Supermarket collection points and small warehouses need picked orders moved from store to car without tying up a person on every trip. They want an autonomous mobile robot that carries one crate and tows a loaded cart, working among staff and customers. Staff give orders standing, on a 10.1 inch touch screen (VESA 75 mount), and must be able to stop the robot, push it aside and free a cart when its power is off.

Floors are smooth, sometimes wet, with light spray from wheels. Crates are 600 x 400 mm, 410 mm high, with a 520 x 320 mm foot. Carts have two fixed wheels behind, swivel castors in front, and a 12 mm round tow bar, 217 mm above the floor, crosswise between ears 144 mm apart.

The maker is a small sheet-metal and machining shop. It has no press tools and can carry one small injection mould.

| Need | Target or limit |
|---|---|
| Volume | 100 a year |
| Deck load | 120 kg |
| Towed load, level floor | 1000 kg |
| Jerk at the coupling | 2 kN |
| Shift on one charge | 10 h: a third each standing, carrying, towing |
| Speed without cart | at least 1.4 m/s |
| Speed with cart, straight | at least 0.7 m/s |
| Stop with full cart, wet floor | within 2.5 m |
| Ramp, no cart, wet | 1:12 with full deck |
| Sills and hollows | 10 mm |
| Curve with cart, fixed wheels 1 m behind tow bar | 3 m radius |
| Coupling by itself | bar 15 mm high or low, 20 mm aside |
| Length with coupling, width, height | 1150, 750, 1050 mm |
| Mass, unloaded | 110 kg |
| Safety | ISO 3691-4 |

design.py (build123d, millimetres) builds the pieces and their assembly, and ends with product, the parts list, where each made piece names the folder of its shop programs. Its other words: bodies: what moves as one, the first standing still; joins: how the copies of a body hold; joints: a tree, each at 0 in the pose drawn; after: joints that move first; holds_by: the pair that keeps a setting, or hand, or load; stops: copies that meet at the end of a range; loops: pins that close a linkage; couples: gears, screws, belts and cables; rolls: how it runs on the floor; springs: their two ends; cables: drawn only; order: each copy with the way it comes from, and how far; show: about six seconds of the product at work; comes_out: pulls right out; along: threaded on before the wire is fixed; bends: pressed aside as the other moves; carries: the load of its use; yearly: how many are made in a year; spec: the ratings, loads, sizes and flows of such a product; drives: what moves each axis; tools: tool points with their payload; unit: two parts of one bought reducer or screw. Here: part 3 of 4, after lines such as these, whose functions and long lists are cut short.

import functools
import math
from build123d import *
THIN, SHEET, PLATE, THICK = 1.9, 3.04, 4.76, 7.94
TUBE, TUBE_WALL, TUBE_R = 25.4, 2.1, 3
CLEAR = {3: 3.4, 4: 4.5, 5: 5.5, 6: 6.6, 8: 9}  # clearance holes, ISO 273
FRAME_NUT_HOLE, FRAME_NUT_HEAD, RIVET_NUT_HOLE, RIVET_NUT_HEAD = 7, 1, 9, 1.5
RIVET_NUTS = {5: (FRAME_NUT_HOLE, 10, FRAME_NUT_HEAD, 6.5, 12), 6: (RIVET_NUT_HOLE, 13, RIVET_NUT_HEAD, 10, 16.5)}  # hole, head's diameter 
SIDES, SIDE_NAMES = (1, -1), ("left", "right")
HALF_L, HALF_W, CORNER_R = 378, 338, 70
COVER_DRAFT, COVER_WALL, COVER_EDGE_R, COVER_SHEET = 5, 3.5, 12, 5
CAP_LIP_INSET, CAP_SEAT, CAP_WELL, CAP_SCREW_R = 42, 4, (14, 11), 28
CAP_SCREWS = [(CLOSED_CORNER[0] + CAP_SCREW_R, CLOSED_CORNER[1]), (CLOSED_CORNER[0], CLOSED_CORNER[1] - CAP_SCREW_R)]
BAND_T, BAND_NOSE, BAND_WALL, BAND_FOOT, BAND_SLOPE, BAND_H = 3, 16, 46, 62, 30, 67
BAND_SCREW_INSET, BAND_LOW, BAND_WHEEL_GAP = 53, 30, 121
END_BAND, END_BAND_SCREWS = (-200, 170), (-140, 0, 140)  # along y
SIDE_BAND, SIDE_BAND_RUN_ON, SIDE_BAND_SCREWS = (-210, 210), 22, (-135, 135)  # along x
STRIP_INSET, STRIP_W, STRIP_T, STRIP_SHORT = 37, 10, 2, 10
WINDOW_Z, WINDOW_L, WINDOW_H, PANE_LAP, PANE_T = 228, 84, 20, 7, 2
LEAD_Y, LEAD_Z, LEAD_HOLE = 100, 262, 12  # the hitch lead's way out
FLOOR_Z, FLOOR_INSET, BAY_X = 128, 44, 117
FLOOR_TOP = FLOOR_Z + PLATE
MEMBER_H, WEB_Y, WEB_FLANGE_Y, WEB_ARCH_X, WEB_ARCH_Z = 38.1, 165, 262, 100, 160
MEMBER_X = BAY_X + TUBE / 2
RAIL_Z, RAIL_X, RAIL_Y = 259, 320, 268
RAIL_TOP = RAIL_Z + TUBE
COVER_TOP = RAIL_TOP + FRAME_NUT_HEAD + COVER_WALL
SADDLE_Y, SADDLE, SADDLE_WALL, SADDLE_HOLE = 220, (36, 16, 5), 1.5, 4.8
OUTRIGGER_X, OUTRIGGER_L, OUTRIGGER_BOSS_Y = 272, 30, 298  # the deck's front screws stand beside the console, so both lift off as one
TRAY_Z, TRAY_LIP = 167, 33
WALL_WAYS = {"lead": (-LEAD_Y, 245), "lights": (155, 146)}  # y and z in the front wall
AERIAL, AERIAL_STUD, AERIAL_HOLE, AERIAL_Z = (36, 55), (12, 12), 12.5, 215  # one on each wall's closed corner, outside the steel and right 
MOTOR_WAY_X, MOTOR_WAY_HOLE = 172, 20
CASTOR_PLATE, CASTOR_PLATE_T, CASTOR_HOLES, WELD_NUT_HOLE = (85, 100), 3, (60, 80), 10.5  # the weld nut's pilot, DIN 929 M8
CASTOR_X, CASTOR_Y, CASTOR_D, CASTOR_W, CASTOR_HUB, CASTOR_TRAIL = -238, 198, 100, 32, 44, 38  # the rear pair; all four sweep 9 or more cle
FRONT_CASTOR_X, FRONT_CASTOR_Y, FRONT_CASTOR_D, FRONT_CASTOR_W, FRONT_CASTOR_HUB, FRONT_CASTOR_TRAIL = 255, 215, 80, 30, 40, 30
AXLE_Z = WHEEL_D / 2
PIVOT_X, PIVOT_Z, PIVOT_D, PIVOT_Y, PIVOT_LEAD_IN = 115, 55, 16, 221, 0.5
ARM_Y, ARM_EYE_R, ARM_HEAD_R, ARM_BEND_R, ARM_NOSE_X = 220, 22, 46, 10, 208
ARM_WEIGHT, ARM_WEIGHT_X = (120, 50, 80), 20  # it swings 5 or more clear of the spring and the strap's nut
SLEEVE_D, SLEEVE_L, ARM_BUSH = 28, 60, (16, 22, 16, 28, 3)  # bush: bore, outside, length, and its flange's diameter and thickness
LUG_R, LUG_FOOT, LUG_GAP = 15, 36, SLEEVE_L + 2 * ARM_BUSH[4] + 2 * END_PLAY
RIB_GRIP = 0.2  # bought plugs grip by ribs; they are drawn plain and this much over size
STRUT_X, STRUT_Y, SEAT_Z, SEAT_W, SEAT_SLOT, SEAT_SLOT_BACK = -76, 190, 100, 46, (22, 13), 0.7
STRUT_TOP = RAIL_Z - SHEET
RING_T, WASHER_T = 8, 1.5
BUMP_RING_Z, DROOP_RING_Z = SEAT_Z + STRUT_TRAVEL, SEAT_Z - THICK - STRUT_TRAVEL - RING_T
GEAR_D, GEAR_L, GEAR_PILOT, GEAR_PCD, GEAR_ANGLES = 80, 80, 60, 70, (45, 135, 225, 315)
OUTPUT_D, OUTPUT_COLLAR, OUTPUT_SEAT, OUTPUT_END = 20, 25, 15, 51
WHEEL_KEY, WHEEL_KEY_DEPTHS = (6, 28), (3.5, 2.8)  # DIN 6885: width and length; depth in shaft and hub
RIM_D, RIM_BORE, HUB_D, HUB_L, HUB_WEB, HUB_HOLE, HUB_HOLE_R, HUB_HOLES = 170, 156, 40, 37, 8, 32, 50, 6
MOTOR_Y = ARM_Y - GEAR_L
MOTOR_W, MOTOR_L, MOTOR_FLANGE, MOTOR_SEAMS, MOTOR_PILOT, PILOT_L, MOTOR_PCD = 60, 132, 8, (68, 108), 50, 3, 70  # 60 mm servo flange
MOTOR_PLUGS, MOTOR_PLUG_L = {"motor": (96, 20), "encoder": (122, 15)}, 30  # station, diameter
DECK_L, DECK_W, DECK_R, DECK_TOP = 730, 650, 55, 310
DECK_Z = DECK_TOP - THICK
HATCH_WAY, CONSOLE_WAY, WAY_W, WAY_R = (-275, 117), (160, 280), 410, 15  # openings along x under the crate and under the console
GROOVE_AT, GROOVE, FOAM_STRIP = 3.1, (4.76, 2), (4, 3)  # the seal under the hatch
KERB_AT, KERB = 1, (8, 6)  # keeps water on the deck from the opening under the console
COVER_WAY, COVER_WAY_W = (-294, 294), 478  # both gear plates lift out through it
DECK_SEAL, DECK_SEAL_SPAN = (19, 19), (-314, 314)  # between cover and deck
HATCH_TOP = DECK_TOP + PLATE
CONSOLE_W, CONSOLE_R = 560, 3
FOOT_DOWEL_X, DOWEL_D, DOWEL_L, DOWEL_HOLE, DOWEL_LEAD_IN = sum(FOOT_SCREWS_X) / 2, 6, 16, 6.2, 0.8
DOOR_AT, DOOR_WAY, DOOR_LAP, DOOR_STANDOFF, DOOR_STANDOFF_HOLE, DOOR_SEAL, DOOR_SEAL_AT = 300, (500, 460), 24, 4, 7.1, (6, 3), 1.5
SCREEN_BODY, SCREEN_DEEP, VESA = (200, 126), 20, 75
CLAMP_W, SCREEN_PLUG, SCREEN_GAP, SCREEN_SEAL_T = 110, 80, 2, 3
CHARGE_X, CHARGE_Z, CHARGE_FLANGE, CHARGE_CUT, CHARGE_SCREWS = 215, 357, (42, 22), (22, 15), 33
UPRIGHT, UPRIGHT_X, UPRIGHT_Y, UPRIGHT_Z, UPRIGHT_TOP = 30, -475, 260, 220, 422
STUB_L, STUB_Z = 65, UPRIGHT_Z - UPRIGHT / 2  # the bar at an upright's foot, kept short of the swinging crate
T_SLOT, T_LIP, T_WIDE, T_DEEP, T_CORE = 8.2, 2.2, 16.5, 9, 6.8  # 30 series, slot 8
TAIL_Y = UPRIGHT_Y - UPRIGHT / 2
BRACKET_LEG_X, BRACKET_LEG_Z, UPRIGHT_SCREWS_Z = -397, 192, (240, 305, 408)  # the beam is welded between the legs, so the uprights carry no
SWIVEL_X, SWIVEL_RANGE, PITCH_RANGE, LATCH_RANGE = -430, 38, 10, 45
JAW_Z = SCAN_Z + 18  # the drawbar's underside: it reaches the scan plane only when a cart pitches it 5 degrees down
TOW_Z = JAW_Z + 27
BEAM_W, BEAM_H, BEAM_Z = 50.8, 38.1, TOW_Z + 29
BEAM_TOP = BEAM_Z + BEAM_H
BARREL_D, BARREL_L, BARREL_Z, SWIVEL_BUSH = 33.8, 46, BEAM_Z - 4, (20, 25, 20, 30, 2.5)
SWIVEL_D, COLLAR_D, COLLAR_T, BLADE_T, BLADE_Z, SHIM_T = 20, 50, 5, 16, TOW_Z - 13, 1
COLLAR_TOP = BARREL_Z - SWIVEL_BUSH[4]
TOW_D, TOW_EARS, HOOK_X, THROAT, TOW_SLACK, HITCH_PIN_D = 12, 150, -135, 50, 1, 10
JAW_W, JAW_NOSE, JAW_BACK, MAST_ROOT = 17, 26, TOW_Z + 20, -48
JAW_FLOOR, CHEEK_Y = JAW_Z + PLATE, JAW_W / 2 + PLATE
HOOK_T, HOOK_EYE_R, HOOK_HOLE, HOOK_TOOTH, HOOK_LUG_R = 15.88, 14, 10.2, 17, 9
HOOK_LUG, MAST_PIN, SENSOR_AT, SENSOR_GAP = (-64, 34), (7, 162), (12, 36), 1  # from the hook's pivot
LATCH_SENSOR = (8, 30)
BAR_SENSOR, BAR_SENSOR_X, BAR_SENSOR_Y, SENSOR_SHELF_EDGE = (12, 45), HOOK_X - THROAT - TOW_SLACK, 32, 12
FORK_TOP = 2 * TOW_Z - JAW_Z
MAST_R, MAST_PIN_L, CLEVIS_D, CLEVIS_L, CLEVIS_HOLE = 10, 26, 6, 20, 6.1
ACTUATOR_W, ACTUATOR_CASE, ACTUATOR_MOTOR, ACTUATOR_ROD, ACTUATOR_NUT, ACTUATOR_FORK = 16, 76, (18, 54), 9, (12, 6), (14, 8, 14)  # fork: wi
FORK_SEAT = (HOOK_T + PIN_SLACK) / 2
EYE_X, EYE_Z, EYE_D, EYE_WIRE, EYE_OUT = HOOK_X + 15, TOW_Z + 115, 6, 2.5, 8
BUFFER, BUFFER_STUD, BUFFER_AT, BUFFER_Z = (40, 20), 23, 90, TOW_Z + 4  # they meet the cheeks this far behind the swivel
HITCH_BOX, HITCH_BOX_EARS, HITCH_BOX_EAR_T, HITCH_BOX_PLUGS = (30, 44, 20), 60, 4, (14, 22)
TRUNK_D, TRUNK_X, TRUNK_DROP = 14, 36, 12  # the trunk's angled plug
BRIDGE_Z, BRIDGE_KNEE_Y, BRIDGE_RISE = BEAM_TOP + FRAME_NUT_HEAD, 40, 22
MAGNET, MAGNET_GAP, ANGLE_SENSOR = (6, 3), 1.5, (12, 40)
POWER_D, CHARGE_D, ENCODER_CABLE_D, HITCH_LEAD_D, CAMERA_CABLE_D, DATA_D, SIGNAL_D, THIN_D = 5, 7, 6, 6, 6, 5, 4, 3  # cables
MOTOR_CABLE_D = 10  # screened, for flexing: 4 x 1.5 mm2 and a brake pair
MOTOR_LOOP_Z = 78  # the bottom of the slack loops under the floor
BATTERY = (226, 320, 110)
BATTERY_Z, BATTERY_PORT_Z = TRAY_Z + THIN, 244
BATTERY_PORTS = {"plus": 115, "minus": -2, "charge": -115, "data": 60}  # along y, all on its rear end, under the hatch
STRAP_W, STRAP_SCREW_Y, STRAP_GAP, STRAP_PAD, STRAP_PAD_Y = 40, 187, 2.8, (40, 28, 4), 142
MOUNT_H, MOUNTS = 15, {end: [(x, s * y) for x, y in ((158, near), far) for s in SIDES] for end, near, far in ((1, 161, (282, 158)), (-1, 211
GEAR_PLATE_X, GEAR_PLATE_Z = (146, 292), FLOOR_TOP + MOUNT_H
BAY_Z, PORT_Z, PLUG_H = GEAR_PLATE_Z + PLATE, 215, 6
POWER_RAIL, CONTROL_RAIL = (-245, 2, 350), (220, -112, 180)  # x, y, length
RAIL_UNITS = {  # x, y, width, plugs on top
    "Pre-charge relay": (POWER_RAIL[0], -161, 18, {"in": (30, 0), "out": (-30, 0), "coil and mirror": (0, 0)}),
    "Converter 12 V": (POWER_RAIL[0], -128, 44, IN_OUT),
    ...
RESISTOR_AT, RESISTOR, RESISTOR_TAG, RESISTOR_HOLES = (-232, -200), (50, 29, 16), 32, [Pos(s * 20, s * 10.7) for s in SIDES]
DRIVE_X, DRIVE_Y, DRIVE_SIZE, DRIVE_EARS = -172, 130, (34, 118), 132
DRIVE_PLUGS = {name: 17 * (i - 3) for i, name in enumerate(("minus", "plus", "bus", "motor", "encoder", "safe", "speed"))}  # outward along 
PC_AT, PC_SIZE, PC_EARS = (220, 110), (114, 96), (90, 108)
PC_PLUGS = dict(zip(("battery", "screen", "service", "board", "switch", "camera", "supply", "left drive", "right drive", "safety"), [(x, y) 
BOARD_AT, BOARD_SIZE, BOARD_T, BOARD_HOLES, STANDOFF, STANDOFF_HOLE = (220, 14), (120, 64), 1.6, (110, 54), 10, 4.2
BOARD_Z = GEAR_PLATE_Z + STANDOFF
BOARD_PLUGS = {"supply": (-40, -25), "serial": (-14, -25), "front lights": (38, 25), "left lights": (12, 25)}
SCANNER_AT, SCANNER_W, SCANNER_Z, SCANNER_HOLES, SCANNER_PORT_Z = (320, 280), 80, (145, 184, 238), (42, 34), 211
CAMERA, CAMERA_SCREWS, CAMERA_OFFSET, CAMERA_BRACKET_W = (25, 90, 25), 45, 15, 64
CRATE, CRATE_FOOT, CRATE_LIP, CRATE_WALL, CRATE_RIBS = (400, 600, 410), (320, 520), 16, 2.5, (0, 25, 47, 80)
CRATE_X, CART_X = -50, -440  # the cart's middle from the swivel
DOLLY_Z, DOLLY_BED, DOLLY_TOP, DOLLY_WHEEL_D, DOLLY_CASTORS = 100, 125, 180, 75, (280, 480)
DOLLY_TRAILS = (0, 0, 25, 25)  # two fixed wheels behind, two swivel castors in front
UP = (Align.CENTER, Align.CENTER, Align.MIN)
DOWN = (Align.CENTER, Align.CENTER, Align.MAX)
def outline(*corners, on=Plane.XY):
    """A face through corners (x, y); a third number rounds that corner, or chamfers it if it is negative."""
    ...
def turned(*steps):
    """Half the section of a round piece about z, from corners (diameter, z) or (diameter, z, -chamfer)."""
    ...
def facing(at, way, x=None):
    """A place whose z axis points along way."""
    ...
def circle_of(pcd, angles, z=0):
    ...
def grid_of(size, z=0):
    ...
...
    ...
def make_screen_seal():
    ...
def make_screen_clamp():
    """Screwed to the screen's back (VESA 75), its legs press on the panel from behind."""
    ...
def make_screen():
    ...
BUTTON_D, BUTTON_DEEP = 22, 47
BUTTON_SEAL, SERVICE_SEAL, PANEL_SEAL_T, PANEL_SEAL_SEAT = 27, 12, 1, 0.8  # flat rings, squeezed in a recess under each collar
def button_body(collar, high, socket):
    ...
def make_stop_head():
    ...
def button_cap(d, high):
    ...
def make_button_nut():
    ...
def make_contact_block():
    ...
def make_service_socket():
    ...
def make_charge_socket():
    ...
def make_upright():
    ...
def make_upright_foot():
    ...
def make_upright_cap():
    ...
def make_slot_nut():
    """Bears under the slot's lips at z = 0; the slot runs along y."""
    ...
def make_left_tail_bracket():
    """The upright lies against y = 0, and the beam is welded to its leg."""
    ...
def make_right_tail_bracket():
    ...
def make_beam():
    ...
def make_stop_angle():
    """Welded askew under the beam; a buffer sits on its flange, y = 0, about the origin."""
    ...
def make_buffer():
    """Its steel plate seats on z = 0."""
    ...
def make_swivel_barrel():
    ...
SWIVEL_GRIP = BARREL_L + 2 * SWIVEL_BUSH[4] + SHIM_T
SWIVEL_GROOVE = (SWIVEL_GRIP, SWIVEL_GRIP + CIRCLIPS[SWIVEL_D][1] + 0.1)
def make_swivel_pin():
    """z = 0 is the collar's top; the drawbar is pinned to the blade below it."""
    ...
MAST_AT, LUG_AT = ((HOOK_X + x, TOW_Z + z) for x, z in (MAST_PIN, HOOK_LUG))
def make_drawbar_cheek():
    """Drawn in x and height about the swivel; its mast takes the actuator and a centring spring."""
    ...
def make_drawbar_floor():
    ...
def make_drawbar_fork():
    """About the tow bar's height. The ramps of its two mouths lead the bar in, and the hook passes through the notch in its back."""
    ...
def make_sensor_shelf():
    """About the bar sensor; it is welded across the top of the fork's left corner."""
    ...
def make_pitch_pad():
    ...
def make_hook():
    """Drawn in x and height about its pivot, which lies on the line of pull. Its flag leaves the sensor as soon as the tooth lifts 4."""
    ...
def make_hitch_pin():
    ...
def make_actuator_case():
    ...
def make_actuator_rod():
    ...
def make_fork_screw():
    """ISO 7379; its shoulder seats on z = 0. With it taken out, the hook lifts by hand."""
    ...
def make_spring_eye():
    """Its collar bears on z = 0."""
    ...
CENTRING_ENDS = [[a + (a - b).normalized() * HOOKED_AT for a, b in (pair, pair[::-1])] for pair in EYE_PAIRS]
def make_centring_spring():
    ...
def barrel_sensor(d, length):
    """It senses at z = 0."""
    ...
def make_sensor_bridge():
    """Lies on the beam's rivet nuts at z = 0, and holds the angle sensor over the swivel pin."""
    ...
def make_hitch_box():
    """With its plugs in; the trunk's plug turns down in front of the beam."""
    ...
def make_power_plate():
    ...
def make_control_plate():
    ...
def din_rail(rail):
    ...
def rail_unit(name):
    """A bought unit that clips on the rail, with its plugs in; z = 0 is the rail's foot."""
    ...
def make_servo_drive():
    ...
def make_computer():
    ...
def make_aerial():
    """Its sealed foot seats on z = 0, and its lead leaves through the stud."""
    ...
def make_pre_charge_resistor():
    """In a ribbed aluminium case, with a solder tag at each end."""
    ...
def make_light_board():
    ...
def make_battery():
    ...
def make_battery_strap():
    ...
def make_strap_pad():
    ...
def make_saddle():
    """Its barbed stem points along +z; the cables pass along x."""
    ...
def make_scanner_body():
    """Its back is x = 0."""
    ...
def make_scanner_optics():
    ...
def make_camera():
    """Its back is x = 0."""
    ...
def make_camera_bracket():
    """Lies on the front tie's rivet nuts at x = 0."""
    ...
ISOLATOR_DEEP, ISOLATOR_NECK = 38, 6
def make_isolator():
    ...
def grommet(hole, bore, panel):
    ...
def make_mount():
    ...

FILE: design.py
# ---------------------------------------------------------------- Payload


def make_crate():
    (long, wide, high), mouth = CRATE, [v - 2 * CRATE_LIP for v in CRATE[:2]]
    lean = math.degrees(math.atan((mouth[0] - CRATE_FOOT[0]) / 2 / high))
    with BuildPart() as crate:
        for down in CRATE_RIBS:  # the ribbed rim
            with BuildSketch(Plane.XY.offset(high - down)):
                RectangleRounded(long - down / 8, wide - down / 8, 18)
            extrude(amount=-CRATE_WALL)
        with Locations((0, 0, high)):
            for x in (-155, -95, 95, 155):
                with Locations((x, 0)):
                    Box(CRATE_WALL, wide - 12, CRATE_RIBS[-1], align=DOWN)
            with GridLocations(0, 70, 1, 8):
                Box(long - 12, CRATE_WALL, CRATE_RIBS[-1], align=DOWN)
        with BuildSketch():
            RectangleRounded(*CRATE_FOOT, 14)
        extrude(amount=high, taper=-lean)
        with BuildSketch(Plane.XY.offset(CRATE_WALL)):
            RectangleRounded(*[v - 2 * CRATE_WALL for v in CRATE_FOOT], 12)
        extrude(amount=high, taper=-lean, mode=Mode.SUBTRACT)
        with BuildSketch(Plane.XZ):
            with Locations((0, high - 64)):
                SlotOverall(130, 26)  # hand holes
        extrude(amount=wide, both=True, mode=Mode.SUBTRACT)
        with Locations(*[(0, s * (wide / 2 - 85), high) for s in SIDES]):
            Box(long - 8, 14, 10, align=DOWN)  # stacking bars
    return crate.part


DOLLY_FORKS = grid_of(DOLLY_CASTORS, DOLLY_Z)
DOLLY_WHEELS = [at * facing((-trail, 0, DOLLY_WHEEL_D / 2 - DOLLY_Z), (0, 1, 0)) for at, trail in zip(DOLLY_FORKS, DOLLY_TRAILS)]


def make_dolly():
    long, wide = CRATE[:2]
    bar = HOOK_X - THROAT - CART_X
    with BuildPart() as dolly:
        with BuildSketch(Plane.XY.offset(DOLLY_Z)):
            RectangleRounded(long, wide, 25)
        extrude(amount=DOLLY_TOP - DOLLY_Z)
        with BuildSketch(Plane.XY.offset(DOLLY_BED)):
            RectangleRounded(long - 50, wide - 50, 15)
        extrude(amount=DOLLY_TOP, mode=Mode.SUBTRACT)
        with Locations((0, 0, (DOLLY_Z + DOLLY_TOP) / 2)):  # pockets between the ribs of its rim
            with GridLocations(85, wide, 4, 2):
                Box(75, 36, DOLLY_TOP - DOLLY_Z - 16, mode=Mode.SUBTRACT)
            with GridLocations(long, 90, 2, 6):
                Box(36, 80, DOLLY_TOP - DOLLY_Z - 16, mode=Mode.SUBTRACT)
        with GridLocations(110, 130, 2, 3):
            Box(95, 115, 2 * DOLLY_TOP, mode=Mode.SUBTRACT)
        for at, trail in zip(DOLLY_FORKS, DOLLY_TRAILS):
            with Locations(at):
                add(castor_fork(-5, DOLLY_WHEEL_D / 2 - DOLLY_Z, trail, 32, 46))
        with Locations(facing((bar, 0, TOW_Z), (0, 1, 0))):
            Cylinder(TOW_D / 2, TOW_EARS + 6)  # tow bar, between two ears
        for s in SIDES:
            extrude(outline((long / 2 - 20, DOLLY_TOP), (bar + 10, DOLLY_TOP, 5), (bar + 10, TOW_Z + 10, 8), (long / 2 - 10, TOW_Z + 10, 8), on=Plane.XZ.offset(s * TOW_EARS / 2)), amount=3, both=True)
    return dolly.part


# ---------------------------------------------------------------- Standard parts

HEADS = {  # head diameter, head height, key
    "ISO4762": {3: (5.5, 3, 2.5), 4: (7, 4, 3), 5: (8.5, 5, 4), 6: (10, 6, 5), 8: (13, 8, 6)},
    "ISO7380": {3: (5.7, 1.65, 2), 4: (7.6, 2.2, 2.5), 5: (9.5, 2.75, 3), 6: (10.5, 3.3, 4), 8: (14, 4.4, 5)},
    "ISO10642": {5: (11.2, 0, 3), 8: (17.9, 0, 5)},
}


@functools.cache
def screw(name):
    norm, size = name.split()
    d, length = map(int, size[1:].split("x"))
    head, high, key = HEADS[norm][d]
    top = {"ISO4762": [(d, 0), (head, 0), (head, high, -d / 12)], "ISO7380": [(d, 0), (head, 0), (head, 0.15 * high), (0.85 * head, 0.5 * high), (1.25 * key, high)], "ISO10642": [(d, (d - head) / 2), (head, 0)]}[norm]
    with BuildPart() as part:
        revolve(turned((0, -length), (d, -length, -min(0.12 * d, 0.6)), *top, (0, high)))
        with BuildSketch(Plane.XY.offset(high)):
            RegularPolygon(key / 2, 6, major_radius=False)
        extrude(amount=-0.55 * (high or d), mode=Mode.SUBTRACT)
    return part.part


def make_wood_screw():
    with BuildPart() as part:
        revolve(turned((0, -50), (0.4, -50), (5, -44), (5, -2.5), (10, 0), (0, 0)))
        Box(1, 5.5, 4, mode=Mode.SUBTRACT)
        Box(5.5, 1, 4, mode=Mode.SUBTRACT)
    return part.part


def hex_nut(d, flats, high, collar=0):
    with BuildPart() as nut:
        with BuildSketch():
            RegularPolygon(flats / 2, 6, major_radius=False)
        extrude(amount=high)
        if collar:
            Cylinder(flats / 2 - 0.8, high + collar, align=UP)
        Hole(d / 2)
    return nut.part


def bush(size):
    """Flanged sintered bush; the flange lies on z = 0."""
    bore, d, length, flange, t = size
    with BuildPart() as part:
        revolve(turned((bore, t - length), (d, t - length, -0.4), (d, 0), (flange, 0), (flange, t, -0.4), (bore, t, -0.4)))
    return part.part


def circlip(d):
    groove, t, wide, lug = CIRCLIPS[d]
    with BuildPart() as clip:
        with BuildSketch():
            with Locations((0, 0.2 * wide)):
                Circle(groove / 2 + 0.8 * wide)
            Rectangle(2.8 * lug, groove / 2 + lug, align=(Align.CENTER, Align.MAX))
            Circle(groove / 2 + lug, mode=Mode.INTERSECT)
            Circle(groove / 2, mode=Mode.SUBTRACT)
            Rectangle(0.85 * lug, d, align=(Align.CENTER, Align.MAX), mode=Mode.SUBTRACT)
        extrude(amount=t)
    return clip.part


def rivet_nut(d):
    """Drawn without the collar that setting folds behind the wall."""
    hole, head, high, neck, length = RIVET_NUTS[d]
    with BuildPart() as nut:
        revolve(turned((d, -length), (hole - 0.1, -length, -0.4), (hole - 0.1, 0), (head, 0), (head, high), (d + 0.5, high), (d + 0.5, -neck), (d, -neck)))
    return nut.part


def make_rail_plug():
    bore = TUBE - 2 * TUBE_WALL
    with BuildPart() as cap:
        with BuildSketch():
            RectangleRounded(TUBE, TUBE, TUBE_R)
        extrude(amount=3)
        with BuildSketch():
            RectangleRounded(bore + RIB_GRIP, bore + RIB_GRIP, TUBE_R)
            RectangleRounded(bore - 4, bore - 4, 1, mode=Mode.SUBTRACT)
        extrude(amount=-13)
    return cap.part


def make_weld_nut():
    with BuildPart() as nut:
        add(hex_nut(8, 14, 6.5))
        revolve(turned((8, -0.8), (WELD_NUT_HOLE - 0.1, -0.8), (WELD_NUT_HOLE - 0.1, 0), (8, 0)))  # pilot
    return nut.part


def dowel(d, length, edge):
    with BuildPart() as pin:
        revolve(turned((0, 0), (d, 0, -edge), (d, length, -edge), (0, length)))
    return pin.part


# ---------------------------------------------------------------- Where things stand


def lift(z):
    return Pos(0, 0, z)


def across(y, x=0, z=AXLE_Z, way=1):
    """A place on each side, y from the middle, looking outward (way 1) or inward (-1)."""
    return [facing((x, s * y, z), (0, s * way, 0)) for s in SIDES]


def in_motor(station):
    return across(MOTOR_Y - station, way=-1)


def in_gearbox(station, *places):
    return each(across(ARM_Y + station), places or [Pos()])


def on_strut(z, way=1):
    return [facing((STRUT_X, s * STRUT_Y, z), (0, 0, way)) for s in SIDES]


def on_pivot(offset, way=1):
    return across(PIVOT_Y + offset, PIVOT_X, PIVOT_Z, way)


def on_upright(y):
    """The uprights' slot nuts, then those of their feet."""
    return [facing((UPRIGHT_X, s * y, z), (0, -s, 0)) for s in SIDES for z in UPRIGHT_SCREWS_Z] + [facing((UPRIGHT_X, s * y, STUB_Z), (0, -s, 0), (0, 0, 1)) for s in SIDES]


def on_hook(spot, y, way):
    return HITCH * facing((HOOK_X + spot[0], y, TOW_Z + spot[1]), (0, way, 0))


def put(piece, places):
    return [at * piece for at in places]


ALONG_X, ALONG_Y, STANDING = Rot(90, 90, 0), Rot(90, 0, 0), Rot(90, 0, 0)
HITCH = Pos(SWIVEL_X, 0)
CART = HITCH * Pos(CART_X, 0)
END_BANDS, SIDE_BANDS = each(HALVES, [Pos(HALF_L, 0, FLOOR_TOP) * Rot(0, 0, -90)]), each(HALVES, [Pos(0, HALF_W, FLOOR_TOP)])
ACTUATOR_WAY = Vector(LUG_AT[0] - MAST_AT[0], 0, LUG_AT[1] - MAST_AT[1]).normalized()
ACTUATOR_AT = HITCH * facing((MAST_AT[0], 0, MAST_AT[1]), tuple(ACTUATOR_WAY), (ACTUATOR_WAY.Z, 0, -ACTUATOR_WAY.X))
EYES = [HITCH * facing((EYE_X, s * CHEEK_Y, EYE_Z), (0, s, 0)) for s in SIDES] + [facing((UPRIGHT_X, s * (TAIL_Y - PLATE), EYE_Z), (0, -s, 0)) for s in SIDES]
LATCH_SENSOR_AT = on_hook(SENSOR_AT, HOOK_T / 2 + SENSOR_GAP, 1)
BAR_SENSOR_AT = HITCH * Pos(BAR_SENSOR_X, BAR_SENSOR_Y, TOW_Z + TOW_D / 2 + TOW_SLACK + SENSOR_GAP)
SENSOR_SHELF_AT = HITCH * Pos(BAR_SENSOR_X, BAR_SENSOR_Y, FORK_TOP)
MAGNET_AT = HITCH * lift(COLLAR_TOP + SWIVEL_GROOVE[1] + PIN_END)
ANGLE_SENSOR_AT = MAGNET_AT * lift(MAGNET[1] + MAGNET_GAP)
HITCH_BOX_AT = Pos(SWIVEL_X, LEAD_Y, BRIDGE_Z + SHEET)
STOP_ANGLES = [HITCH * Rot(0, 0, -s * SWIVEL_RANGE) * Pos(-BUFFER_AT, s * (CHEEK_Y + BUFFER[1]), BUFFER_Z) * Rot(0, 0, 90 - 90 * s) for s in SIDES]
BUFFERS = each(STOP_ANGLES, [facing((0, 0, 0), (0, -1, 0))])
AERIALS = each(HALVES, [AERIAL_AT])
STUBS = [facing((UPRIGHT_X + UPRIGHT / 2, s * UPRIGHT_Y, STUB_Z), (-1, 0, 0)) for s in SIDES]
DOOR_GAP = DOOR_STANDOFF - THIN
MOUNT_PLACES = [Pos(end * x, y, FLOOR_TOP) for end in (1, -1) for x, y in MOUNTS[end]]
CAMERA_X = RAIL_X + FRAME_NUT_HEAD + CAMERA_OFFSET + THIN

SCREWS = {  # standard, places
    "Castor screw": ("ISO4762 M8x16", each(CASTORS, [at * FLIP for at in grid_of(CASTOR_HOLES, -CASTOR_PLATE_T)])),
    "Front castor screw": ("ISO4762 M8x10", each(FRONT_CASTORS, [at * FLIP for at in grid_of(CASTOR_HOLES, -CASTOR_PLATE_T)])),
    "Scanner screw": ("ISO4762 M5x10", each(CORNERS, [at * lift(THIN) for at in SCANNER_SCREWS])),
    "Gearbox screw": ("ISO4762 M6x20", in_gearbox(THICK, *circle_of(GEAR_PCD, GEAR_ANGLES))),
    "Wheel screw": ("ISO4762 M8x20", in_gearbox(OUTPUT_SEAT + HUB_L + PLATE)),
    "Strut screw": ("ISO4762 M8x16", on_strut(RAIL_Z)),
    "Mount screw": ("ISO4762 M4x10", [at * lift(MOUNT_H + PLATE) for at in MOUNT_PLACES]),
    "Rail screw": ("ISO7380 M4x6", [at * lift(BAY_Z + 1) for at in din_screws(POWER_RAIL) + din_screws(CONTROL_RAIL)]),
    "Drive screw": ("ISO4762 M4x8", [at * lift(2) for at in each(DRIVES, DRIVE_HOLES)]),
    "Resistor screw": ("ISO4762 M3x6", each([Pos(*RESISTOR_AT, BAY_Z + 2)], RESISTOR_HOLES)),
    "Computer screw": ("ISO4762 M4x8", each([Pos(*PC_AT)], grid_of(PC_EARS, BAY_Z + 2))),
    "Board screw": ("ISO4762 M3x6", each([Pos(*BOARD_AT)], grid_of(BOARD_HOLES, BOARD_Z + BOARD_T))),
    "Strap screw": ("ISO4762 M6x20", [at * lift(RIVET_NUT_HEAD + THIN) for at in STRAP_NUTS]),
    "Camera screw": ("ISO4762 M3x6", [facing((CAMERA_X - THIN, s * CAMERA_SCREWS / 2, WINDOW_Z), (-1, 0, 0)) for s in SIDES]),
    "Camera bracket screw": ("ISO7380 M5x16", [at * lift(FRAME_NUT_HEAD + THIN) for at in CAMERA_NUTS]),
    "Bumper screw": ("ISO4762 M6x25", [at * lift(RIVET_NUT_HEAD + PLATE) for at in each(HALVES, BUMPER_NUTS)]),
    "Cap screw": ("ISO7380 M5x10", each(HALVES, [facing((x, y, FLOOR_Z - CAP_SEAT), (0, 0, -1)) for x, y in CAP_SCREWS])),
    "Band screw": ("ISO4762 M4x8", each(END_BANDS, [Pos(x, -BAND_SCREW_INSET, BAND_T) for x in END_BAND_SCREWS]) + each(SIDE_BANDS, [Pos(x, -BAND_SCREW_INSET, BAND_T) for x in SIDE_BAND_SCREWS])),
    "Cover screw": ("ISO7380 M5x16", each([lift(COVER_TOP)], COVER_SCREWS)),
    "Deck screw": ("ISO10642 M8x20", each([lift(DECK_TOP - 0.05)], BOSSES[4:])),
    "Bracket screw": ("ISO4762 M8x25", each([lift(DECK_TOP + PLATE)], BOSSES[:4])),
    "Hatch screw": ("ISO10642 M5x12", each([lift(HATCH_TOP - 0.05)], HATCH_SCREWS)),
    "Console screw": ("ISO4762 M6x20", each([lift(DECK_Z)], [at * FLIP for at in FOOT_SCREWS])),
    "Screen screw": ("ISO4762 M4x8", each([SCREEN_AT], [at * FLIP for at in grid_of((VESA, VESA), -SCREEN_DEEP - THIN)])),
    "Socket screw": ("ISO7380 M3x10", each([CHARGE_AT * lift(3)], CHARGE_HOLES)),
    "Door screw": ("ISO7380 M4x8", each([BACK_AT * lift(DOOR_GAP + THIN)], DOOR_HOLES)),
    "Upright screw": ("ISO4762 M6x12", on_upright(TAIL_Y - PLATE)),
    "Box screw": ("ISO7380 M5x20", [at * lift(FRAME_NUT_HEAD + SHEET + HITCH_BOX_EAR_T) for at in BEAM_NUTS]),
}


def screws(name):
    return put(screw(SCREWS[name][0]), SCREWS[name][1])


def on_rail(name):
    return Pos(*RAIL_UNITS[name][:2], BAY_Z) * rail_unit(name)


if __name__ == "__main__":
    assembly = Compound(children=[
        lift(FLOOR_Z) * make_front_floor_plate(),  # Front floor plate-1
        HALVES[1] * lift(FLOOR_Z) * make_rear_floor_plate(),  # Rear floor plate-1
        *put(make_weld_nut(), each(CASTORS, grid_of(CASTOR_HOLES, PLATE))),  # Weld nut
        *put(make_cross_member(), each(HALVES, [Pos(MEMBER_X, 0, FLOOR_TOP + MEMBER_H / 2) * ALONG_Y])),  # Cross member
        *put(make_post(), [Pos(i * MEMBER_X, s * (WEB_Y - TUBE / 2), RAIL_Z - POST_L / 2) * Rot(0, 0, 90 + 90 * s) for i in SIDES for s in SIDES]),  # Post
        *put(make_web(), each(HALVES, [Pos(0, WEB_Y)])),  # Web
        *put(make_bulkhead(), [facing((i * (BAY_X + THIN / 2), 0, 0), (s, 0, 0), (0, s, 0)) for i in SIDES for s in SIDES]),  # Bulkhead
        lift(TRAY_Z) * make_battery_tray(),  # Battery tray-1
        *put(make_pivot_lug(), [Pos(PIVOT_X, s * PIVOT_Y + k * (LUG_GAP + THICK) / 2, PIVOT_Z) * STANDING for s in SIDES for k in (-s, s)]),  # Pivot lug
        *put(make_bay_wall(), HALVES),  # Bay wall
        *put(grommet(LEAD_HOLE, HITCH_LEAD_D, THIN), each(HALVES, [WALL_HOLES["lead"]])),  # Wall grommet
        *put(grommet(LEAD_HOLE, SIGNAL_D, THIN), each(HALVES, [WALL_HOLES["lights"]])),  # Light grommet
        *put(make_top_rail(), [Pos(0, s * RAIL_Y, RAIL_Z + TUBE / 2) * ALONG_X for s in SIDES]),  # Top rail
        *put(make_middle_tie(), each(HALVES, [Pos(MEMBER_X, 0, RAIL_Z + TUBE / 2) * ALONG_Y])),  # Middle tie
        *put(make_end_tie(), each(HALVES, [Pos(RAIL_X - TUBE / 2, 0, RAIL_Z + TUBE / 2) * ALONG_Y])),  # End tie
        *put(make_outrigger(), each(OUTRIGGER_ENDS, [lift(-OUTRIGGER_L / 2)])),  # Outrigger
        *put(make_deck_boss(), each([lift(RAIL_TOP)], BOSSES)),  # Deck boss
        *put(rivet_nut(5), FRAME_NUTS + BEAM_NUTS),  # Frame nut
        *put(make_rail_plug(), RAIL_ENDS + OUTRIGGER_ENDS),  # Rail plug
        *put(grommet(CLEAR[8], 0, SHEET), [Pos(-STRUT_X, s * STRUT_Y, RAIL_Z) for s in SIDES]),  # Blanking plug
        *put(make_saddle(), [Pos(i * MEMBER_X, s * SADDLE_Y, RAIL_TOP) * FLIP for i in SIDES for s in SIDES]),  # Cable saddle
        *put(make_castor_plate(), CASTORS),  # Castor plate
        *put(make_castor_fork(), CASTORS),  # Castor fork
        *put(castor_wheel(CASTOR_D, CASTOR_W, CASTOR_HUB), each(CASTORS, [CASTOR_AXLE])),  # Castor wheel
        *put(make_castor_plate(), FRONT_CASTORS),  # Front castor plate
        *put(make_front_castor_fork(), FRONT_CASTORS),  # Front castor fork
        *put(castor_wheel(FRONT_CASTOR_D, FRONT_CASTOR_W, FRONT_CASTOR_HUB), each(FRONT_CASTORS, [FRONT_CASTOR_AXLE])),  # Front castor wheel
        Pos(0, ARM_Y, AXLE_Z) * make_left_arm(),  # Left arm-1
        Pos(0, -ARM_Y, AXLE_Z) * make_right_arm(),  # Right arm-1
        *put(make_castor_shelf(), FRONT_CASTORS),  # Castor shelf
        *put(make_arm_weight(), [Pos(ARM_WEIGHT_X, s * (ARM_Y + THICK - ARM_WEIGHT[1] / 2), AXLE_Z + ARM_HEAD_R) for s in SIDES]),  # Arm weight
        *put(make_arm_sleeve(), on_pivot(-SLEEVE_L / 2)),  # Arm sleeve
        *put(bush(ARM_BUSH), on_pivot(SLEEVE_L / 2) + on_pivot(-SLEEVE_L / 2, -1)),  # Arm bush
        *put(make_arm_pin(), on_pivot(-LUG_GAP / 2 - THICK)),  # Arm pin
        *put(circlip(PIVOT_D), on_pivot(ARM_GRIP + 0.05 - LUG_GAP / 2 - THICK)),  # Arm circlip
        *put(make_spring_rod(), on_strut(STRUT_TOP, -1)),  # Spring rod
        *put(make_wheel_spring(), on_strut(SEAT_Z)),  # Wheel spring
        *put(make_stop_ring(), on_strut(BUMP_RING_Z) + on_strut(DROOP_RING_Z)),  # Stop ring
        *put(ring(30, 8.4, WASHER_T), on_strut(DROOP_RING_Z, -1)),  # Washer
        *put(hex_nut(8, 13, 6.8, 2.4), on_strut(DROOP_RING_Z - WASHER_T, -1)),  # Strut nut
        *put(make_gearbox_case(), in_gearbox(0)),  # Gearbox case
        *put(make_gearbox_output(), in_gearbox(0)),  # Gearbox output
        *put(ring(GEAR_BEARING[1], GEAR_BEARING[0], GEAR_BEARING[2]), in_gearbox(GEAR_BEARINGS_AT[0]) + in_gearbox(GEAR_BEARINGS_AT[1])),  # Gearbox bearing
        *put(make_gearbox_seal(), in_gearbox(GEAR_SEAL[2], FLIP)),  # Gearbox seal
        *put(make_key(WHEEL_KEY), in_gearbox(WHEEL_KEY_AT, Pos(OUTPUT_D / 2 - WHEEL_KEY_DEPTHS[0], 0))),  # Wheel key
        *put(make_wheel_hub(), in_gearbox(OUTPUT_SEAT)),  # Wheel hub
        *put(make_hub_washer(), in_gearbox(OUTPUT_SEAT + HUB_L)),  # Hub washer
        *put(make_tyre(), in_gearbox(OUTPUT_SEAT)),  # Tyre
        *put(make_motor_case(), in_motor(0)),  # Motor case
        *put(make_motor_rotor(), in_motor(0)),  # Motor rotor
        *put(grommet(MOTOR_WAY_HOLE, MOTOR_CABLE_D, PLATE), [Pos(*at, FLOOR_TOP) for at in MOTOR_WAYS["motor"]]),  # Motor grommet
        *put(grommet(MOTOR_WAY_HOLE, ENCODER_CABLE_D, PLATE), [Pos(*at, FLOOR_TOP) for at in MOTOR_WAYS["encoder"]]),  # Encoder grommet
        *put(make_scanner_body(), CORNERS),  # Scanner body
        *put(make_scanner_optics(), each(CORNERS, [Pos(SCANNER_W / 2, 0)])),  # Scanner optics
        *put(make_mount(), MOUNT_PLACES),  # Rubber mount
        lift(GEAR_PLATE_Z) * make_power_plate(),  # Power plate-1
        lift(GEAR_PLATE_Z) * make_control_plate(),  # Control plate-1
        Pos(*POWER_RAIL[:2], BAY_Z) * din_rail(POWER_RAIL),  # Power rail-1
        Pos(*CONTROL_RAIL[:2], BAY_Z) * din_rail(CONTROL_RAIL),  # Control rail-1
        on_rail("Converter 12 V"),  # Converter 12 V-1
        on_rail("Converter 24 V"),  # Converter 24 V-1
        on_rail("Distribution block"),  # Distribution block-1
        on_rail("Contactor-1"),  # Contactor-1
        on_rail("Contactor-2"),  # Contactor-2
        on_rail("Fuse holder"),  # Fuse holder-1
        on_rail("Pre-charge relay"),  # Pre-charge relay-1
        Pos(*RESISTOR_AT, BAY_Z) * make_pre_charge_resistor(),  # Pre-charge resistor-1
        on_rail("Hook driver"),  # Hook driver-1
        on_rail("Hitch block"),  # Hitch block-1
        on_rail("Harness block"),  # Harness block-1
        on_rail("Safety controller"),  # Safety controller-1
        on_rail("Ethernet switch"),  # Ethernet switch-1
        on_rail("Router"),  # Router-1
        *put(make_aerial(), AERIALS),  # Aerial
        *put(hex_nut(AERIAL_STUD[0], 17, 4), each(AERIALS, [lift(-THIN) * FLIP])),  # Aerial nut
        *put(make_servo_drive(), DRIVES),  # Servo drive
        Pos(*PC_AT, BAY_Z) * make_computer(),  # Computer-1
        *put(ring(STANDOFF_HOLE, 3, STANDOFF), each([Pos(*BOARD_AT)], grid_of(BOARD_HOLES, GEAR_PLATE_Z))),  # Standoff
        Pos(*BOARD_AT, BOARD_Z) * make_light_board(),  # Light board-1
        lift(BATTERY_Z) * make_battery(),  # Battery-1
        Pos() * make_battery_strap(),  # Battery strap-1
        *put(make_strap_pad(), [Pos(0, s * STRAP_PAD_Y, BATTERY_Z + BATTERY[2] + STRAP_GAP - STRAP_PAD[2]) for s in SIDES]),  # Strap pad
        Pos(RAIL_X + FRAME_NUT_HEAD, 0) * make_camera_bracket(),  # Camera bracket-1
        Pos(CAMERA_X, 0, WINDOW_Z) * make_camera(),  # Camera-1
        *put(make_bumper(), HALVES),  # Bumper
        *put(rivet_nut(6), each(HALVES, BUMPER_NUTS) + STRAP_NUTS),  # Rivet nut
        *put(make_corner_cap(), HALVES),  # Corner cap
        *put(make_end_light_band(), END_BANDS),  # End light band
        *put(make_side_light_band(), SIDE_BANDS),  # Side light band
        *put(led_strip(END_BAND), each(END_BANDS, [Pos(-sum(END_BAND) / 2, -STRIP_INSET, BAND_T)])),  # End LED strip
        *put(led_strip(SIDE_BAND), each(SIDE_BANDS, [Pos(sum(SIDE_BAND) / 2, -STRIP_INSET, BAND_T)])),  # Side LED strip
        Pos() * make_upper_cover(),  # Upper cover-1
        WINDOW_AT * lift(-COVER_WALL - PANE_T) * make_window(),  # Window-1
        ISOLATOR_AT * make_isolator(),  # Isolator-1
        ISOLATOR_AT * ring(36, BUTTON_D, ISOLATOR_NECK),  # Isolator bezel-1
        LEAD_AT * grommet(LEAD_HOLE, HITCH_LEAD_D, COVER_WALL),  # Lead grommet-1
        lift(COVER_TOP) * border(DECK_SEAL_SPAN, 0, *DECK_SEAL, COVER_WAY_W),  # Deck seal-1
        lift(DECK_Z) * make_deck(),  # Deck-1
        lift(DECK_TOP) * make_hatch(),  # Hatch-1
        lift(DECK_TOP + GROOVE[1] - FOAM_STRIP[1]) * make_hatch_seal(),  # Hatch seal-1
        lift(DECK_TOP) * border(CONSOLE_WAY, KERB_AT, *KERB),  # Kerb-1
        *put(dowel(DOWEL_D, DOWEL_L, 0.6), each([lift(DECK_Z)], FOOT_DOWELS)),  # Console dowel
        *put(make_crate_rail(), CRATE_RAILS),  # Crate rail
        *put(make_wood_screw(), each([lift(DECK_Z)], RAIL_HOLES)),  # Wood screw
        Pos() * make_console_shell(),  # Console shell-1
        Pos(0, CONSOLE_W / 2) * make_left_console_side(),  # Left console side-1
        Pos(0, -CONSOLE_W / 2) * make_right_console_side(),  # Right console side-1
        *put(make_foot_bar(), each([lift(DECK_TOP + THIN)], FOOT_DOWELS)),  # Foot bar
        BACK_AT * make_console_back(),  # Console back-1
        BACK_AT * lift(DOOR_GAP) * make_console_door(),  # Console door-1
        BACK_AT * border((-DOOR_WAY[0] / 2, DOOR_WAY[0] / 2), DOOR_SEAL_AT, *DOOR_SEAL, DOOR_WAY[1]),  # Door seal-1
        *put(ring(DOOR_STANDOFF_HOLE, 4, DOOR_STANDOFF), each([BACK_AT * lift(-THIN)], DOOR_HOLES)),  # Door standoff
        PANEL_AT * make_screen_seal(),  # Screen seal-1
        SCREEN_AT * make_screen(),  # Screen-1
        SCREEN_AT * make_screen_clamp(),  # Screen clamp-1
        STOP_AT * button_body(29.5, 11, 18.3),  # Stop button body-1
        STOP_AT * make_stop_head(),  # Stop button head-1
        RESET_AT * button_body(29.5, 5, 22.8 - 3),  # Reset button body-1
        RESET_AT * button_cap(19.5, 7),  # Reset button cap-1
        RELEASE_AT * button_body(29.5, 11, 22.8 - 3),  # Release button body-1
        RELEASE_AT * button_cap(19.5, 11),  # Release button cap-1
        *put(ring(BUTTON_SEAL, BUTTON_D, PANEL_SEAL_T), [STOP_AT, RESET_AT, RELEASE_AT]),  # Button seal
        *put(make_button_nut(), each([STOP_AT, RESET_AT, RELEASE_AT], [lift(-THIN) * FLIP])),  # Button nut
        STOP_AT * make_contact_block(),  # Stop button contacts-1
        RESET_AT * make_contact_block(),  # Reset button contacts-1
        RELEASE_AT * make_contact_block(),  # Release button contacts-1
        SERVICE_AT * make_service_socket(),  # Service socket-1
        SERVICE_AT * ring(SERVICE_SEAL, 8, PANEL_SEAL_T),  # Service seal-1
        SERVICE_AT * lift(-THIN) * FLIP * hex_nut(8, 11, 3),  # Service socket nut-1
        CHARGE_AT * make_charge_socket(),  # Charge socket-1
        *put(hex_nut(3, 5.5, 2.4, 1.6), each([CHARGE_AT * lift(-THIN)], [at * FLIP for at in CHARGE_HOLES])),  # Socket nut
        Pos(0, TAIL_Y) * make_left_tail_bracket(),  # Left tail bracket-1
        Pos(0, -TAIL_Y) * make_right_tail_bracket(),  # Right tail bracket-1
        *put(make_upright(), [Pos(UPRIGHT_X, s * UPRIGHT_Y, UPRIGHT_Z) for s in SIDES]),  # Upright
        *put(make_upright_foot(), STUBS),  # Upright foot
        *put(make_upright_cap(), [Pos(UPRIGHT_X, s * UPRIGHT_Y, UPRIGHT_TOP) for s in SIDES] + each(STUBS, [lift(STUB_L)])),  # Upright cap
        *put(make_slot_nut(), on_upright(TAIL_Y + T_LIP)),  # Slot nut
        Pos(SWIVEL_X, 0, BEAM_Z + BEAM_H / 2) * ALONG_Y * make_beam(),  # Beam-1
        Pos(SWIVEL_X, 0, BARREL_Z) * make_swivel_barrel(),  # Swivel barrel-1
        *put(bush(SWIVEL_BUSH), [Pos(SWIVEL_X, 0, BARREL_Z + BARREL_L), Pos(SWIVEL_X, 0, BARREL_Z) * FLIP]),  # Swivel bush
        *put(make_stop_angle(), STOP_ANGLES),  # Stop angle
        *put(make_buffer(), BUFFERS),  # Buffer
        *put(hex_nut(8, 13, 6.8, 2.4), each(BUFFERS, [lift(-PLATE) * FLIP])),  # Buffer nut
        HITCH * lift(COLLAR_TOP) * make_swivel_pin(),  # Swivel pin-1
        HITCH * lift(COLLAR_TOP + SWIVEL_GRIP - SHIM_T) * ring(28, SWIVEL_D + 0.1, SHIM_T),  # Shim ring-1
        HITCH * lift(COLLAR_TOP + SWIVEL_GRIP + 0.05) * circlip(SWIVEL_D),  # Swivel circlip-1
        *put(make_drawbar_cheek(), [HITCH * Pos(0, s * (JAW_W + PLATE) / 2) * STANDING for s in SIDES]),  # Drawbar cheek
        HITCH * lift(JAW_Z) * make_drawbar_floor(),  # Drawbar floor-1
        HITCH * lift(TOW_Z) * make_drawbar_fork(),  # Drawbar fork-1
        SENSOR_SHELF_AT * make_sensor_shelf(),  # Sensor shelf-1
        HITCH * lift(JAW_FLOOR) * make_pitch_pad(),  # Pitch pad-1
        on_hook((0, 0), 0, -1) * make_hook(),  # Hook-1
        *put(make_hitch_pin(), [on_hook((x, 0), CHEEK_Y, -1) for x in (-HOOK_X, 0)]),  # Hitch pin
        *put(circlip(HITCH_PIN_D), [on_hook((x, 0), CHEEK_Y - HITCH_GRIP - 0.05, -1) for x in (-HOOK_X, 0)]),  # Hitch circlip
        ACTUATOR_AT * make_actuator_case(),  # Actuator case-1
        ACTUATOR_AT * make_actuator_rod(),  # Actuator rod-1
        on_hook(MAST_PIN, -MAST_PIN_L / 2, 1) * dowel(DOWEL_D, MAST_PIN_L, 0.6),  # Mast pin-1
        on_hook(HOOK_LUG, FORK_SEAT, -1) * make_fork_screw(),  # Fork screw-1
        *put(make_spring_eye(), EYES),  # Spring eye
        *put(make_centring_spring(), [Location(Plane(near, x_dir=(far - near).cross(Vector(0, 0, 1)), z_dir=far - near)) for near, far in CENTRING_ENDS]),  # Centring spring
        LATCH_SENSOR_AT * barrel_sensor(*LATCH_SENSOR),  # Latch sensor-1
        BAR_SENSOR_AT * barrel_sensor(*BAR_SENSOR),  # Bar sensor-1
        on_hook(SENSOR_AT, CHEEK_Y, 1) * hex_nut(LATCH_SENSOR[0], 13, 4),  # Sensor nut-1
        SENSOR_SHELF_AT * lift(PLATE) * hex_nut(BAR_SENSOR[0], 17, 4),  # Bar sensor nut-1
        MAGNET_AT * dowel(*MAGNET, 0.15),  # Angle magnet-1
        HITCH * lift(BRIDGE_Z) * make_sensor_bridge(),  # Sensor bridge-1
        ANGLE_SENSOR_AT * barrel_sensor(*ANGLE_SENSOR),  # Angle sensor-1
        HITCH * lift(BRIDGE_Z + BRIDGE_RISE + SHEET) * hex_nut(ANGLE_SENSOR[0], 17, 4),  # Angle sensor nut-1
        HITCH_BOX_AT * make_hitch_box(),  # Hitch box-1
        *put(make_crate(), [Pos(CRATE_X, 0, HATCH_TOP), CART * lift(DOLLY_BED)]),  # Crate
        CART * make_dolly(),  # Dolly-1

        *put(castor_wheel(DOLLY_WHEEL_D, 25, 32), each([CART], DOLLY_WHEELS)),  # Dolly wheel
        *screws("Castor screw"),  # Castor screw
        *screws("Front castor screw"),  # Front castor screw
        *screws("Scanner screw"),  # Scanner screw
        *screws("Gearbox screw"),  # Gearbox screw
        *screws("Wheel screw"),  # Wheel screw
        *screws("Strut screw"),  # Strut screw
        *screws("Mount screw"),  # Mount screw
        *screws("Rail screw"),  # Rail screw
        *screws("Drive screw"),  # Drive screw
        *screws("Resistor screw"),  # Resistor screw
        *screws("Computer screw"),  # Computer screw
        *screws("Board screw"),  # Board screw
        *screws("Strap screw"),  # Strap screw
        *screws("Camera screw"),  # Camera screw
        *screws("Camera bracket screw"),  # Camera bracket screw
        *screws("Bumper screw"),  # Bumper screw
        *screws("Cap screw"),  # Cap screw
        *screws("Band screw"),  # Band screw
        *screws("Cover screw"),  # Cover screw
        *screws("Deck screw"),  # Deck screw
        *screws("Bracket screw"),  # Bracket screw
        *screws("Console screw"),  # Console screw
        *screws("Screen screw"),  # Screen screw
        *screws("Socket screw"),  # Socket screw
        *screws("Door screw"),  # Door screw
        *screws("Upright screw"),  # Upright screw
        *screws("Box screw"),  # Box screw
        *screws("Hatch screw"),  # Hatch screw
    ])

# ---------------------------------------------------------------- Wiring

BEND = 3.4  # a cable's bend radius, in diameters
LANE_X, LANE_Z, LANE_PITCH = 160, RAIL_TOP + 5, 6.5  # through the saddles, over the wheel houses
RISER_Z = 400


def point(at, *offset):
    return (at * Pos(*offset)).position


def bent(d, corners, body="frame"):
    """Points and directions of a cable that runs from corner to corner."""
    corners = [Vector(c) for c in corners]
    ways = [(b - a).normalized() for a, b in zip(corners, corners[1:])]
    marks = [(corners[0], ways[0])]
    for corner, u, v in zip(corners[1:], ways, ways[1:]):
        reach = BEND * d * math.tan(math.radians(u.get_angle(v)) / 2)
        marks += [(corner - u * reach, u), (corner + v * reach, v)]
    return [[body, [round(v, 2) for v in at], [round(v, 3) for v in way]] for at, way in marks + [(corners[-1], ways[-1])]]


def cable(d, colour, *corners, body="frame", then=()):
    return {"d": d, "finish": f"{colour} plastic", "through": bent(d, corners, body) + list(then)}


def plug(unit, name):
    if unit == "Computer":
        return Vector(*PC_AT, PORT_Z) + Vector(PC_PLUGS[name])
    if unit == "Light board":
        return Vector(*BOARD_AT, BOARD_Z + BOARD_T) + Vector(BOARD_PLUGS[name])
    if unit == "Pre-charge resistor":
        return Vector(*RESISTOR_AT, BAY_Z + RESISTOR[2] / 2) + Vector({"in": -RESISTOR_TAG, "out": RESISTOR_TAG}[name], 0)
    if unit in SIDES:
        return Vector(DRIVE_X, unit * (DRIVE_Y + DRIVE_PLUGS[name]), PORT_Z)
    return Vector(*RAIL_UNITS[unit][:2], PORT_Z) + Vector(RAIL_UNITS[unit][3][name])


def down_to(unit, name, z, *via):
    """Corners that end in a plug; they lie at height z unless they give their own."""
    at = plug(unit, name)
    return [(*corner, z)[:3] for corner in via] + [(at.X, at.Y, z), at]


def arch(d, colour, start, end, z, *via):
    return cable(d, colour, *down_to(*start, z)[::-1], *down_to(*end, z, *via))


def lane(side, n):
    """From the rear bay to the front one; a saddle takes two layers of five cables."""
    return [(end * LANE_X, side * (SADDLE_Y + LANE_PITCH * (n % 5 - 2)), LANE_Z + LANE_PITCH * (n // 5)) for end in (-1, 1)]


def from_battery(name, turn_x=None):
    return [(x, BATTERY_PORTS[name], BATTERY_PORT_Z) for x in (-BATTERY[0] / 2 - 2, turn_x) if x]


def to_isolator(name, pole):
    at = point(ISOLATOR_AT, pole, 0, -ISOLATOR_DEEP)
    return cable(POWER_D, "red", *down_to("Harness block", f"{name} console", RISER_Z)[::-1], (at.X, at.Y - 60, at.Z), at)


def from_scanner(corner, y, z):
    return [point(CORNERS[corner], x, y, h) for x, h in ((-10, SCANNER_PORT_Z), (-22, SCANNER_PORT_Z), (-50, z))]


def from_aerial(i, out):
    return [point(AERIALS[i], 0, 0, -AERIAL_STUD[1] - reach) for reach in (0, out)]


def to_panel(d, start, at, deep):
    """From a plug in the front bay, up through the deck, to the back of a part on the sloping panel."""
    behind = point(at, 0, 0, -deep - 45)
    return cable(d, "grey", *down_to(*start, RISER_Z)[::-1], (plug(*start).X, behind.Y, RISER_Z + 200), behind, point(at, 0, 0, -deep))


def motor_cables(i):
    """Motor and encoder cables hang in a loop between the floor and their plugs on the swinging motor."""
    def trunk(d, colour, name, z):
        way, socket = MOTOR_WAYS[name][i], [point(in_motor(MOTOR_PLUGS[name][0])[i], -MOTOR_W / 2 - MOTOR_PLUG_L - out, 0) for out in (5, 0)]
        loop = [Vector(*way, MOTOR_LOOP_Z) + Vector(ahead, 0) for ahead in (0, BEND * d + 1)]
        return cable(d, colour, *down_to(SIDES[i], name, z, way)[::-1], *loop, then=bent(d, socket, f"{SIDE_NAMES[i]} arm"))

    return [trunk(MOTOR_CABLE_D, "orange", "motor", 258), trunk(ENCODER_CABLE_D, "green", "encoder", 270)]


def from_box(n, z):
    at = point(HITCH_BOX_AT * grid_of(HITCH_BOX_PLUGS, HITCH_BOX[2] + PLUG_H)[n])
    return [at, (at.X, at.Y, z)]


def down_the_mast(y, z, *corners):
    """A sensor's lead comes over from the hitch box in a free loop, and is tied down the left mast."""
    x = SWIVEL_X + HOOK_X - 1
    return bent(THIN_D, [(x, y, EYE_Z + 25), (x, y, z), *corners], "drawbar")


STRIP_Z = FLOOR_TOP + BAND_T + STRIP_T
STRIP_X, STRIP_Y = HALF_L - STRIP_INSET, HALF_W - STRIP_INSET
LEAD_WAYS = [[point(half * WALL_HOLES["lead"], 0, 0, out) for out in (12, -25)] for half in HALVES]  # the camera's cable in front, the hitch's behind
LIGHT_FEEDS = [[point(half, STRIP_X - STRIP_W / 2, WALL_WAYS["lights"][0], STRIP_Z), *[point(half * WALL_HOLES["lights"], 0, 0, out) for out in (8, -18)]] for half in HALVES]
TRUNK_AT = point(HITCH_BOX_AT, TRUNK_X, 0, HITCH_BOX[2] / 2 - TRUNK_DROP)
LATCH_LEAD, BAR_LEAD = LATCH_SENSOR_AT * lift(LATCH_SENSOR[1]), point(BAR_SENSOR_AT, 0, 0, BAR_SENSOR[1])
POWER_WIRING = [
    cable(POWER_D, "red", *from_battery("plus"), *down_to("Fuse holder", "in", BATTERY_PORT_Z)),
    cable(POWER_D, "black", *from_battery("minus"), *down_to("Distribution block", "minus", BATTERY_PORT_Z)),
    arch(POWER_D, "red", ("Fuse holder", "out"), ("Harness block", "fuse base"), 262, *lane(-1, 1)),
    arch(POWER_D, "red", ("Distribution block", "plus"), ("Harness block", "bus base"), 254, *lane(-1, 0)),
    to_isolator("fuse", 11), to_isolator("bus", -11),
    arch(POWER_D, "red", ("Distribution block", "contactor"), ("Contactor-1", "in"), 232),
    arch(POWER_D, "red", ("Contactor-1", "right"), ("Contactor-2", "in"), 232),
    arch(SIGNAL_D, "red", ("Contactor-1", "pre-charge"), ("Pre-charge relay", "in"), 272),
    arch(SIGNAL_D, "red", ("Pre-charge relay", "out"), ("Pre-charge resistor", "in"), 230),
    arch(SIGNAL_D, "red", ("Pre-charge resistor", "out"), ("Contactor-2", "pre-charge"), 264),
    arch(POWER_D, "red", ("Contactor-2", "left"), (1, "plus"), 232),
    arch(POWER_D, "red", ("Contactor-2", "right"), (-1, "plus"), 246),
    arch(POWER_D, "black", ("Distribution block", "left"), (1, "minus"), 242),
    arch(POWER_D, "black", ("Distribution block", "right"), (-1, "minus"), 234),
    arch(POWER_D, "grey", ("Distribution block", "12 V"), ("Converter 12 V", "in"), 238),
    arch(POWER_D, "grey", ("Distribution block", "24 V"), ("Converter 24 V", "in"), 232),
    arch(POWER_D, "grey", ("Converter 12 V", "out"), ("Computer", "supply"), 250, *lane(-1, 4)),
    arch(POWER_D, "grey", ("Converter 24 V", "out"), ("Safety controller", "supply"), 242, *lane(-1, 3)),
    arch(SIGNAL_D, "grey", ("Safety controller", "switch"), ("Ethernet switch", "supply"), 238),
    arch(SIGNAL_D, "grey", ("Safety controller", "board"), ("Light board", "supply"), 244),
    cable(CHARGE_D, "black", *from_battery("charge", -190), *down_to("Harness block", "charge base", 255, *lane(-1, 2))),
    cable(CHARGE_D, "black", *down_to("Harness block", "charge console", CHARGE_Z)[::-1], point(CHARGE_AT, 0, 0, -26)),
    *motor_cables(0), *motor_cables(1),
]
SAFETY_WIRING = [
    arch(SIGNAL_D, "yellow", ("Contactor-1", "coil and mirror"), ("Safety controller", "coil and mirror 1"), 254, *lane(1, 0)),
    arch(SIGNAL_D, "yellow", ("Contactor-2", "coil and mirror"), ("Safety controller", "coil and mirror 2"), 236, *lane(1, 1)),
    arch(SIGNAL_D, "yellow", ("Pre-charge relay", "coil and mirror"), ("Safety controller", "coil and mirror 3"), 278, *lane(1, 8)),
    *[arch(SIGNAL_D, "yellow", (s, name), ("Safety controller", f"{side} {job}"), z, *lane(s, n)) for s, side in zip(SIDES, SIDE_NAMES) for name, job, z, n in (("safe", "drive", 249, 6), ("speed", "speed", 240, 7))],
    cable(DATA_D, "yellow", *from_scanner(0, 5.5, 242), *down_to("Safety controller", "front scanner", 242)),
    cable(DATA_D, "yellow", *from_scanner(1, 5.5, 242), *down_to("Safety controller", "rear scanner", 242, *lane(-1, 8))),
    *[to_panel(SIGNAL_D, ("Safety controller", name), at, BUTTON_DEEP) for name, at in (("stop", STOP_AT), ("reset", RESET_AT), ("release", RELEASE_AT))],
]
HITCH_WIRING = [
    arch(HITCH_LEAD_D, "yellow", ("Hitch block", "controller"), ("Safety controller", "hitch"), 250, *lane(1, 2)),
    arch(SIGNAL_D, "grey", ("Converter 24 V", "hook"), ("Hook driver", "supply"), 284),
    arch(SIGNAL_D, "yellow", ("Hitch block", "orders"), ("Hook driver", "orders"), 230),
    arch(SIGNAL_D, "black", ("Hook driver", "motor"), ("Hitch block", "motor"), 230),
    cable(HITCH_LEAD_D, "yellow", *down_to("Hitch block", "trunk", WALL_WAYS["lead"][1], LEAD_WAYS[1][0], (plug("Hitch block", "trunk").X, LEAD_Y))[::-1],
          point(LEAD_AT, 0, 0, -14), point(LEAD_AT, 0, 0, LEAD_AT.position.X - TRUNK_AT.X), TRUNK_AT),
    cable(THIN_D, "black", *from_box(0, EYE_Z + 40), then=down_the_mast(CHEEK_Y + 7, BEAM_TOP + 15, point(LATCH_LEAD, 0, -24, 13), point(LATCH_LEAD, 0, 0, 13), point(LATCH_LEAD))),
    cable(THIN_D, "black", *from_box(1, EYE_Z + 40), then=down_the_mast(CHEEK_Y + 11, BAR_LEAD.Z + 30, BAR_LEAD + Vector(0, 0, 30), BAR_LEAD)),
    cable(THIN_D, "black", *from_box(2, EYE_Z + 25), (SWIVEL_X, 0, EYE_Z + 25), point(ANGLE_SENSOR_AT, 0, 0, ANGLE_SENSOR[1])),
    cable(SIGNAL_D, "black", *from_box(3, EYE_Z + 50), then=bent(SIGNAL_D, [point(ACTUATOR_AT, ACTUATOR_MOTOR[0], 0, -ACTUATOR_W / 2 - out) for out in (15, 0)], "actuator")),
]
DATA_WIRING = [
    *[arch(SIGNAL_D, "violet", (s, "bus"), ("Computer", f"{side} drive"), 254, *lane(s, 5)) for s, side in zip(SIDES, SIDE_NAMES)],
    cable(SIGNAL_D, "violet", *from_battery("data", 5 - LANE_X), *down_to("Computer", "battery", BATTERY_PORT_Z, *lane(1, 3))),
    cable(DATA_D, "green", *from_scanner(0, -5.5, 248), *down_to("Ethernet switch", "front scanner", 248)),
    cable(DATA_D, "green", *from_scanner(1, -5.5, 248), *down_to("Ethernet switch", "rear scanner", 248, *lane(-1, 9))),
    arch(DATA_D, "green", ("Computer", "switch"), ("Ethernet switch", "computer"), 238),
    arch(DATA_D, "green", ("Computer", "safety"), ("Safety controller", "computer"), 256),
    arch(DATA_D, "green", ("Router", "in"), ("Ethernet switch", "router"), 232),
    cable(THIN_D, "black", *from_aerial(0, 16), *down_to("Router", "front aerial", 227, (272, -190), (272, -70))),
    cable(THIN_D, "black", *from_aerial(1, 30), *down_to("Router", "rear aerial", 262, *lane(1, 9))),
    arch(THIN_D, "grey", ("Computer", "board"), ("Light board", "serial"), 226),
    cable(CAMERA_CABLE_D, "black", *[(CAMERA_X + CAMERA[0] / 2, -CAMERA[1] / 2 - out, WINDOW_Z) for out in (0, 10)], *down_to("Computer", "camera", WALL_WAYS["lead"][1], (CAMERA_X + CAMERA[0] / 2, -LEAD_Y), LEAD_WAYS[0][1])),
    to_panel(DATA_D, ("Computer", "screen"), SCREEN_AT * Pos(SCREEN_PLUG, 0), SCREEN_DEEP + PLUG_H),
    to_panel(SIGNAL_D, ("Computer", "service"), SERVICE_AT, 14),
]
LIGHT_WIRING = [
    cable(SIGNAL_D, "white", *down_to("Light board", "front lights", 228, *LIGHT_FEEDS[0], tuple(LIGHT_FEEDS[0][-1])[:2])),
    cable(SIGNAL_D, "white", *down_to("Light board", "left lights", 266, *LIGHT_FEEDS[1], (*tuple(LIGHT_FEEDS[1][-1])[:2], 252), (-230, 180), *lane(1, 4))),
    *[cable(SIGNAL_D, "white", *[point(half, x, y, STRIP_Z) for x, y in ((STRIP_X, END_BAND[0] + STRIP_SHORT), (STRIP_X, 30 - STRIP_Y), (STRIP_X - 30, -STRIP_Y), (-SIDE_BAND[0] - STRIP_SHORT, -STRIP_Y))]) for half in HALVES],
]

# ---------------------------------------------------------------- Product


def named(name, *numbers):
    return [f"{name}-{n}" for n in numbers]
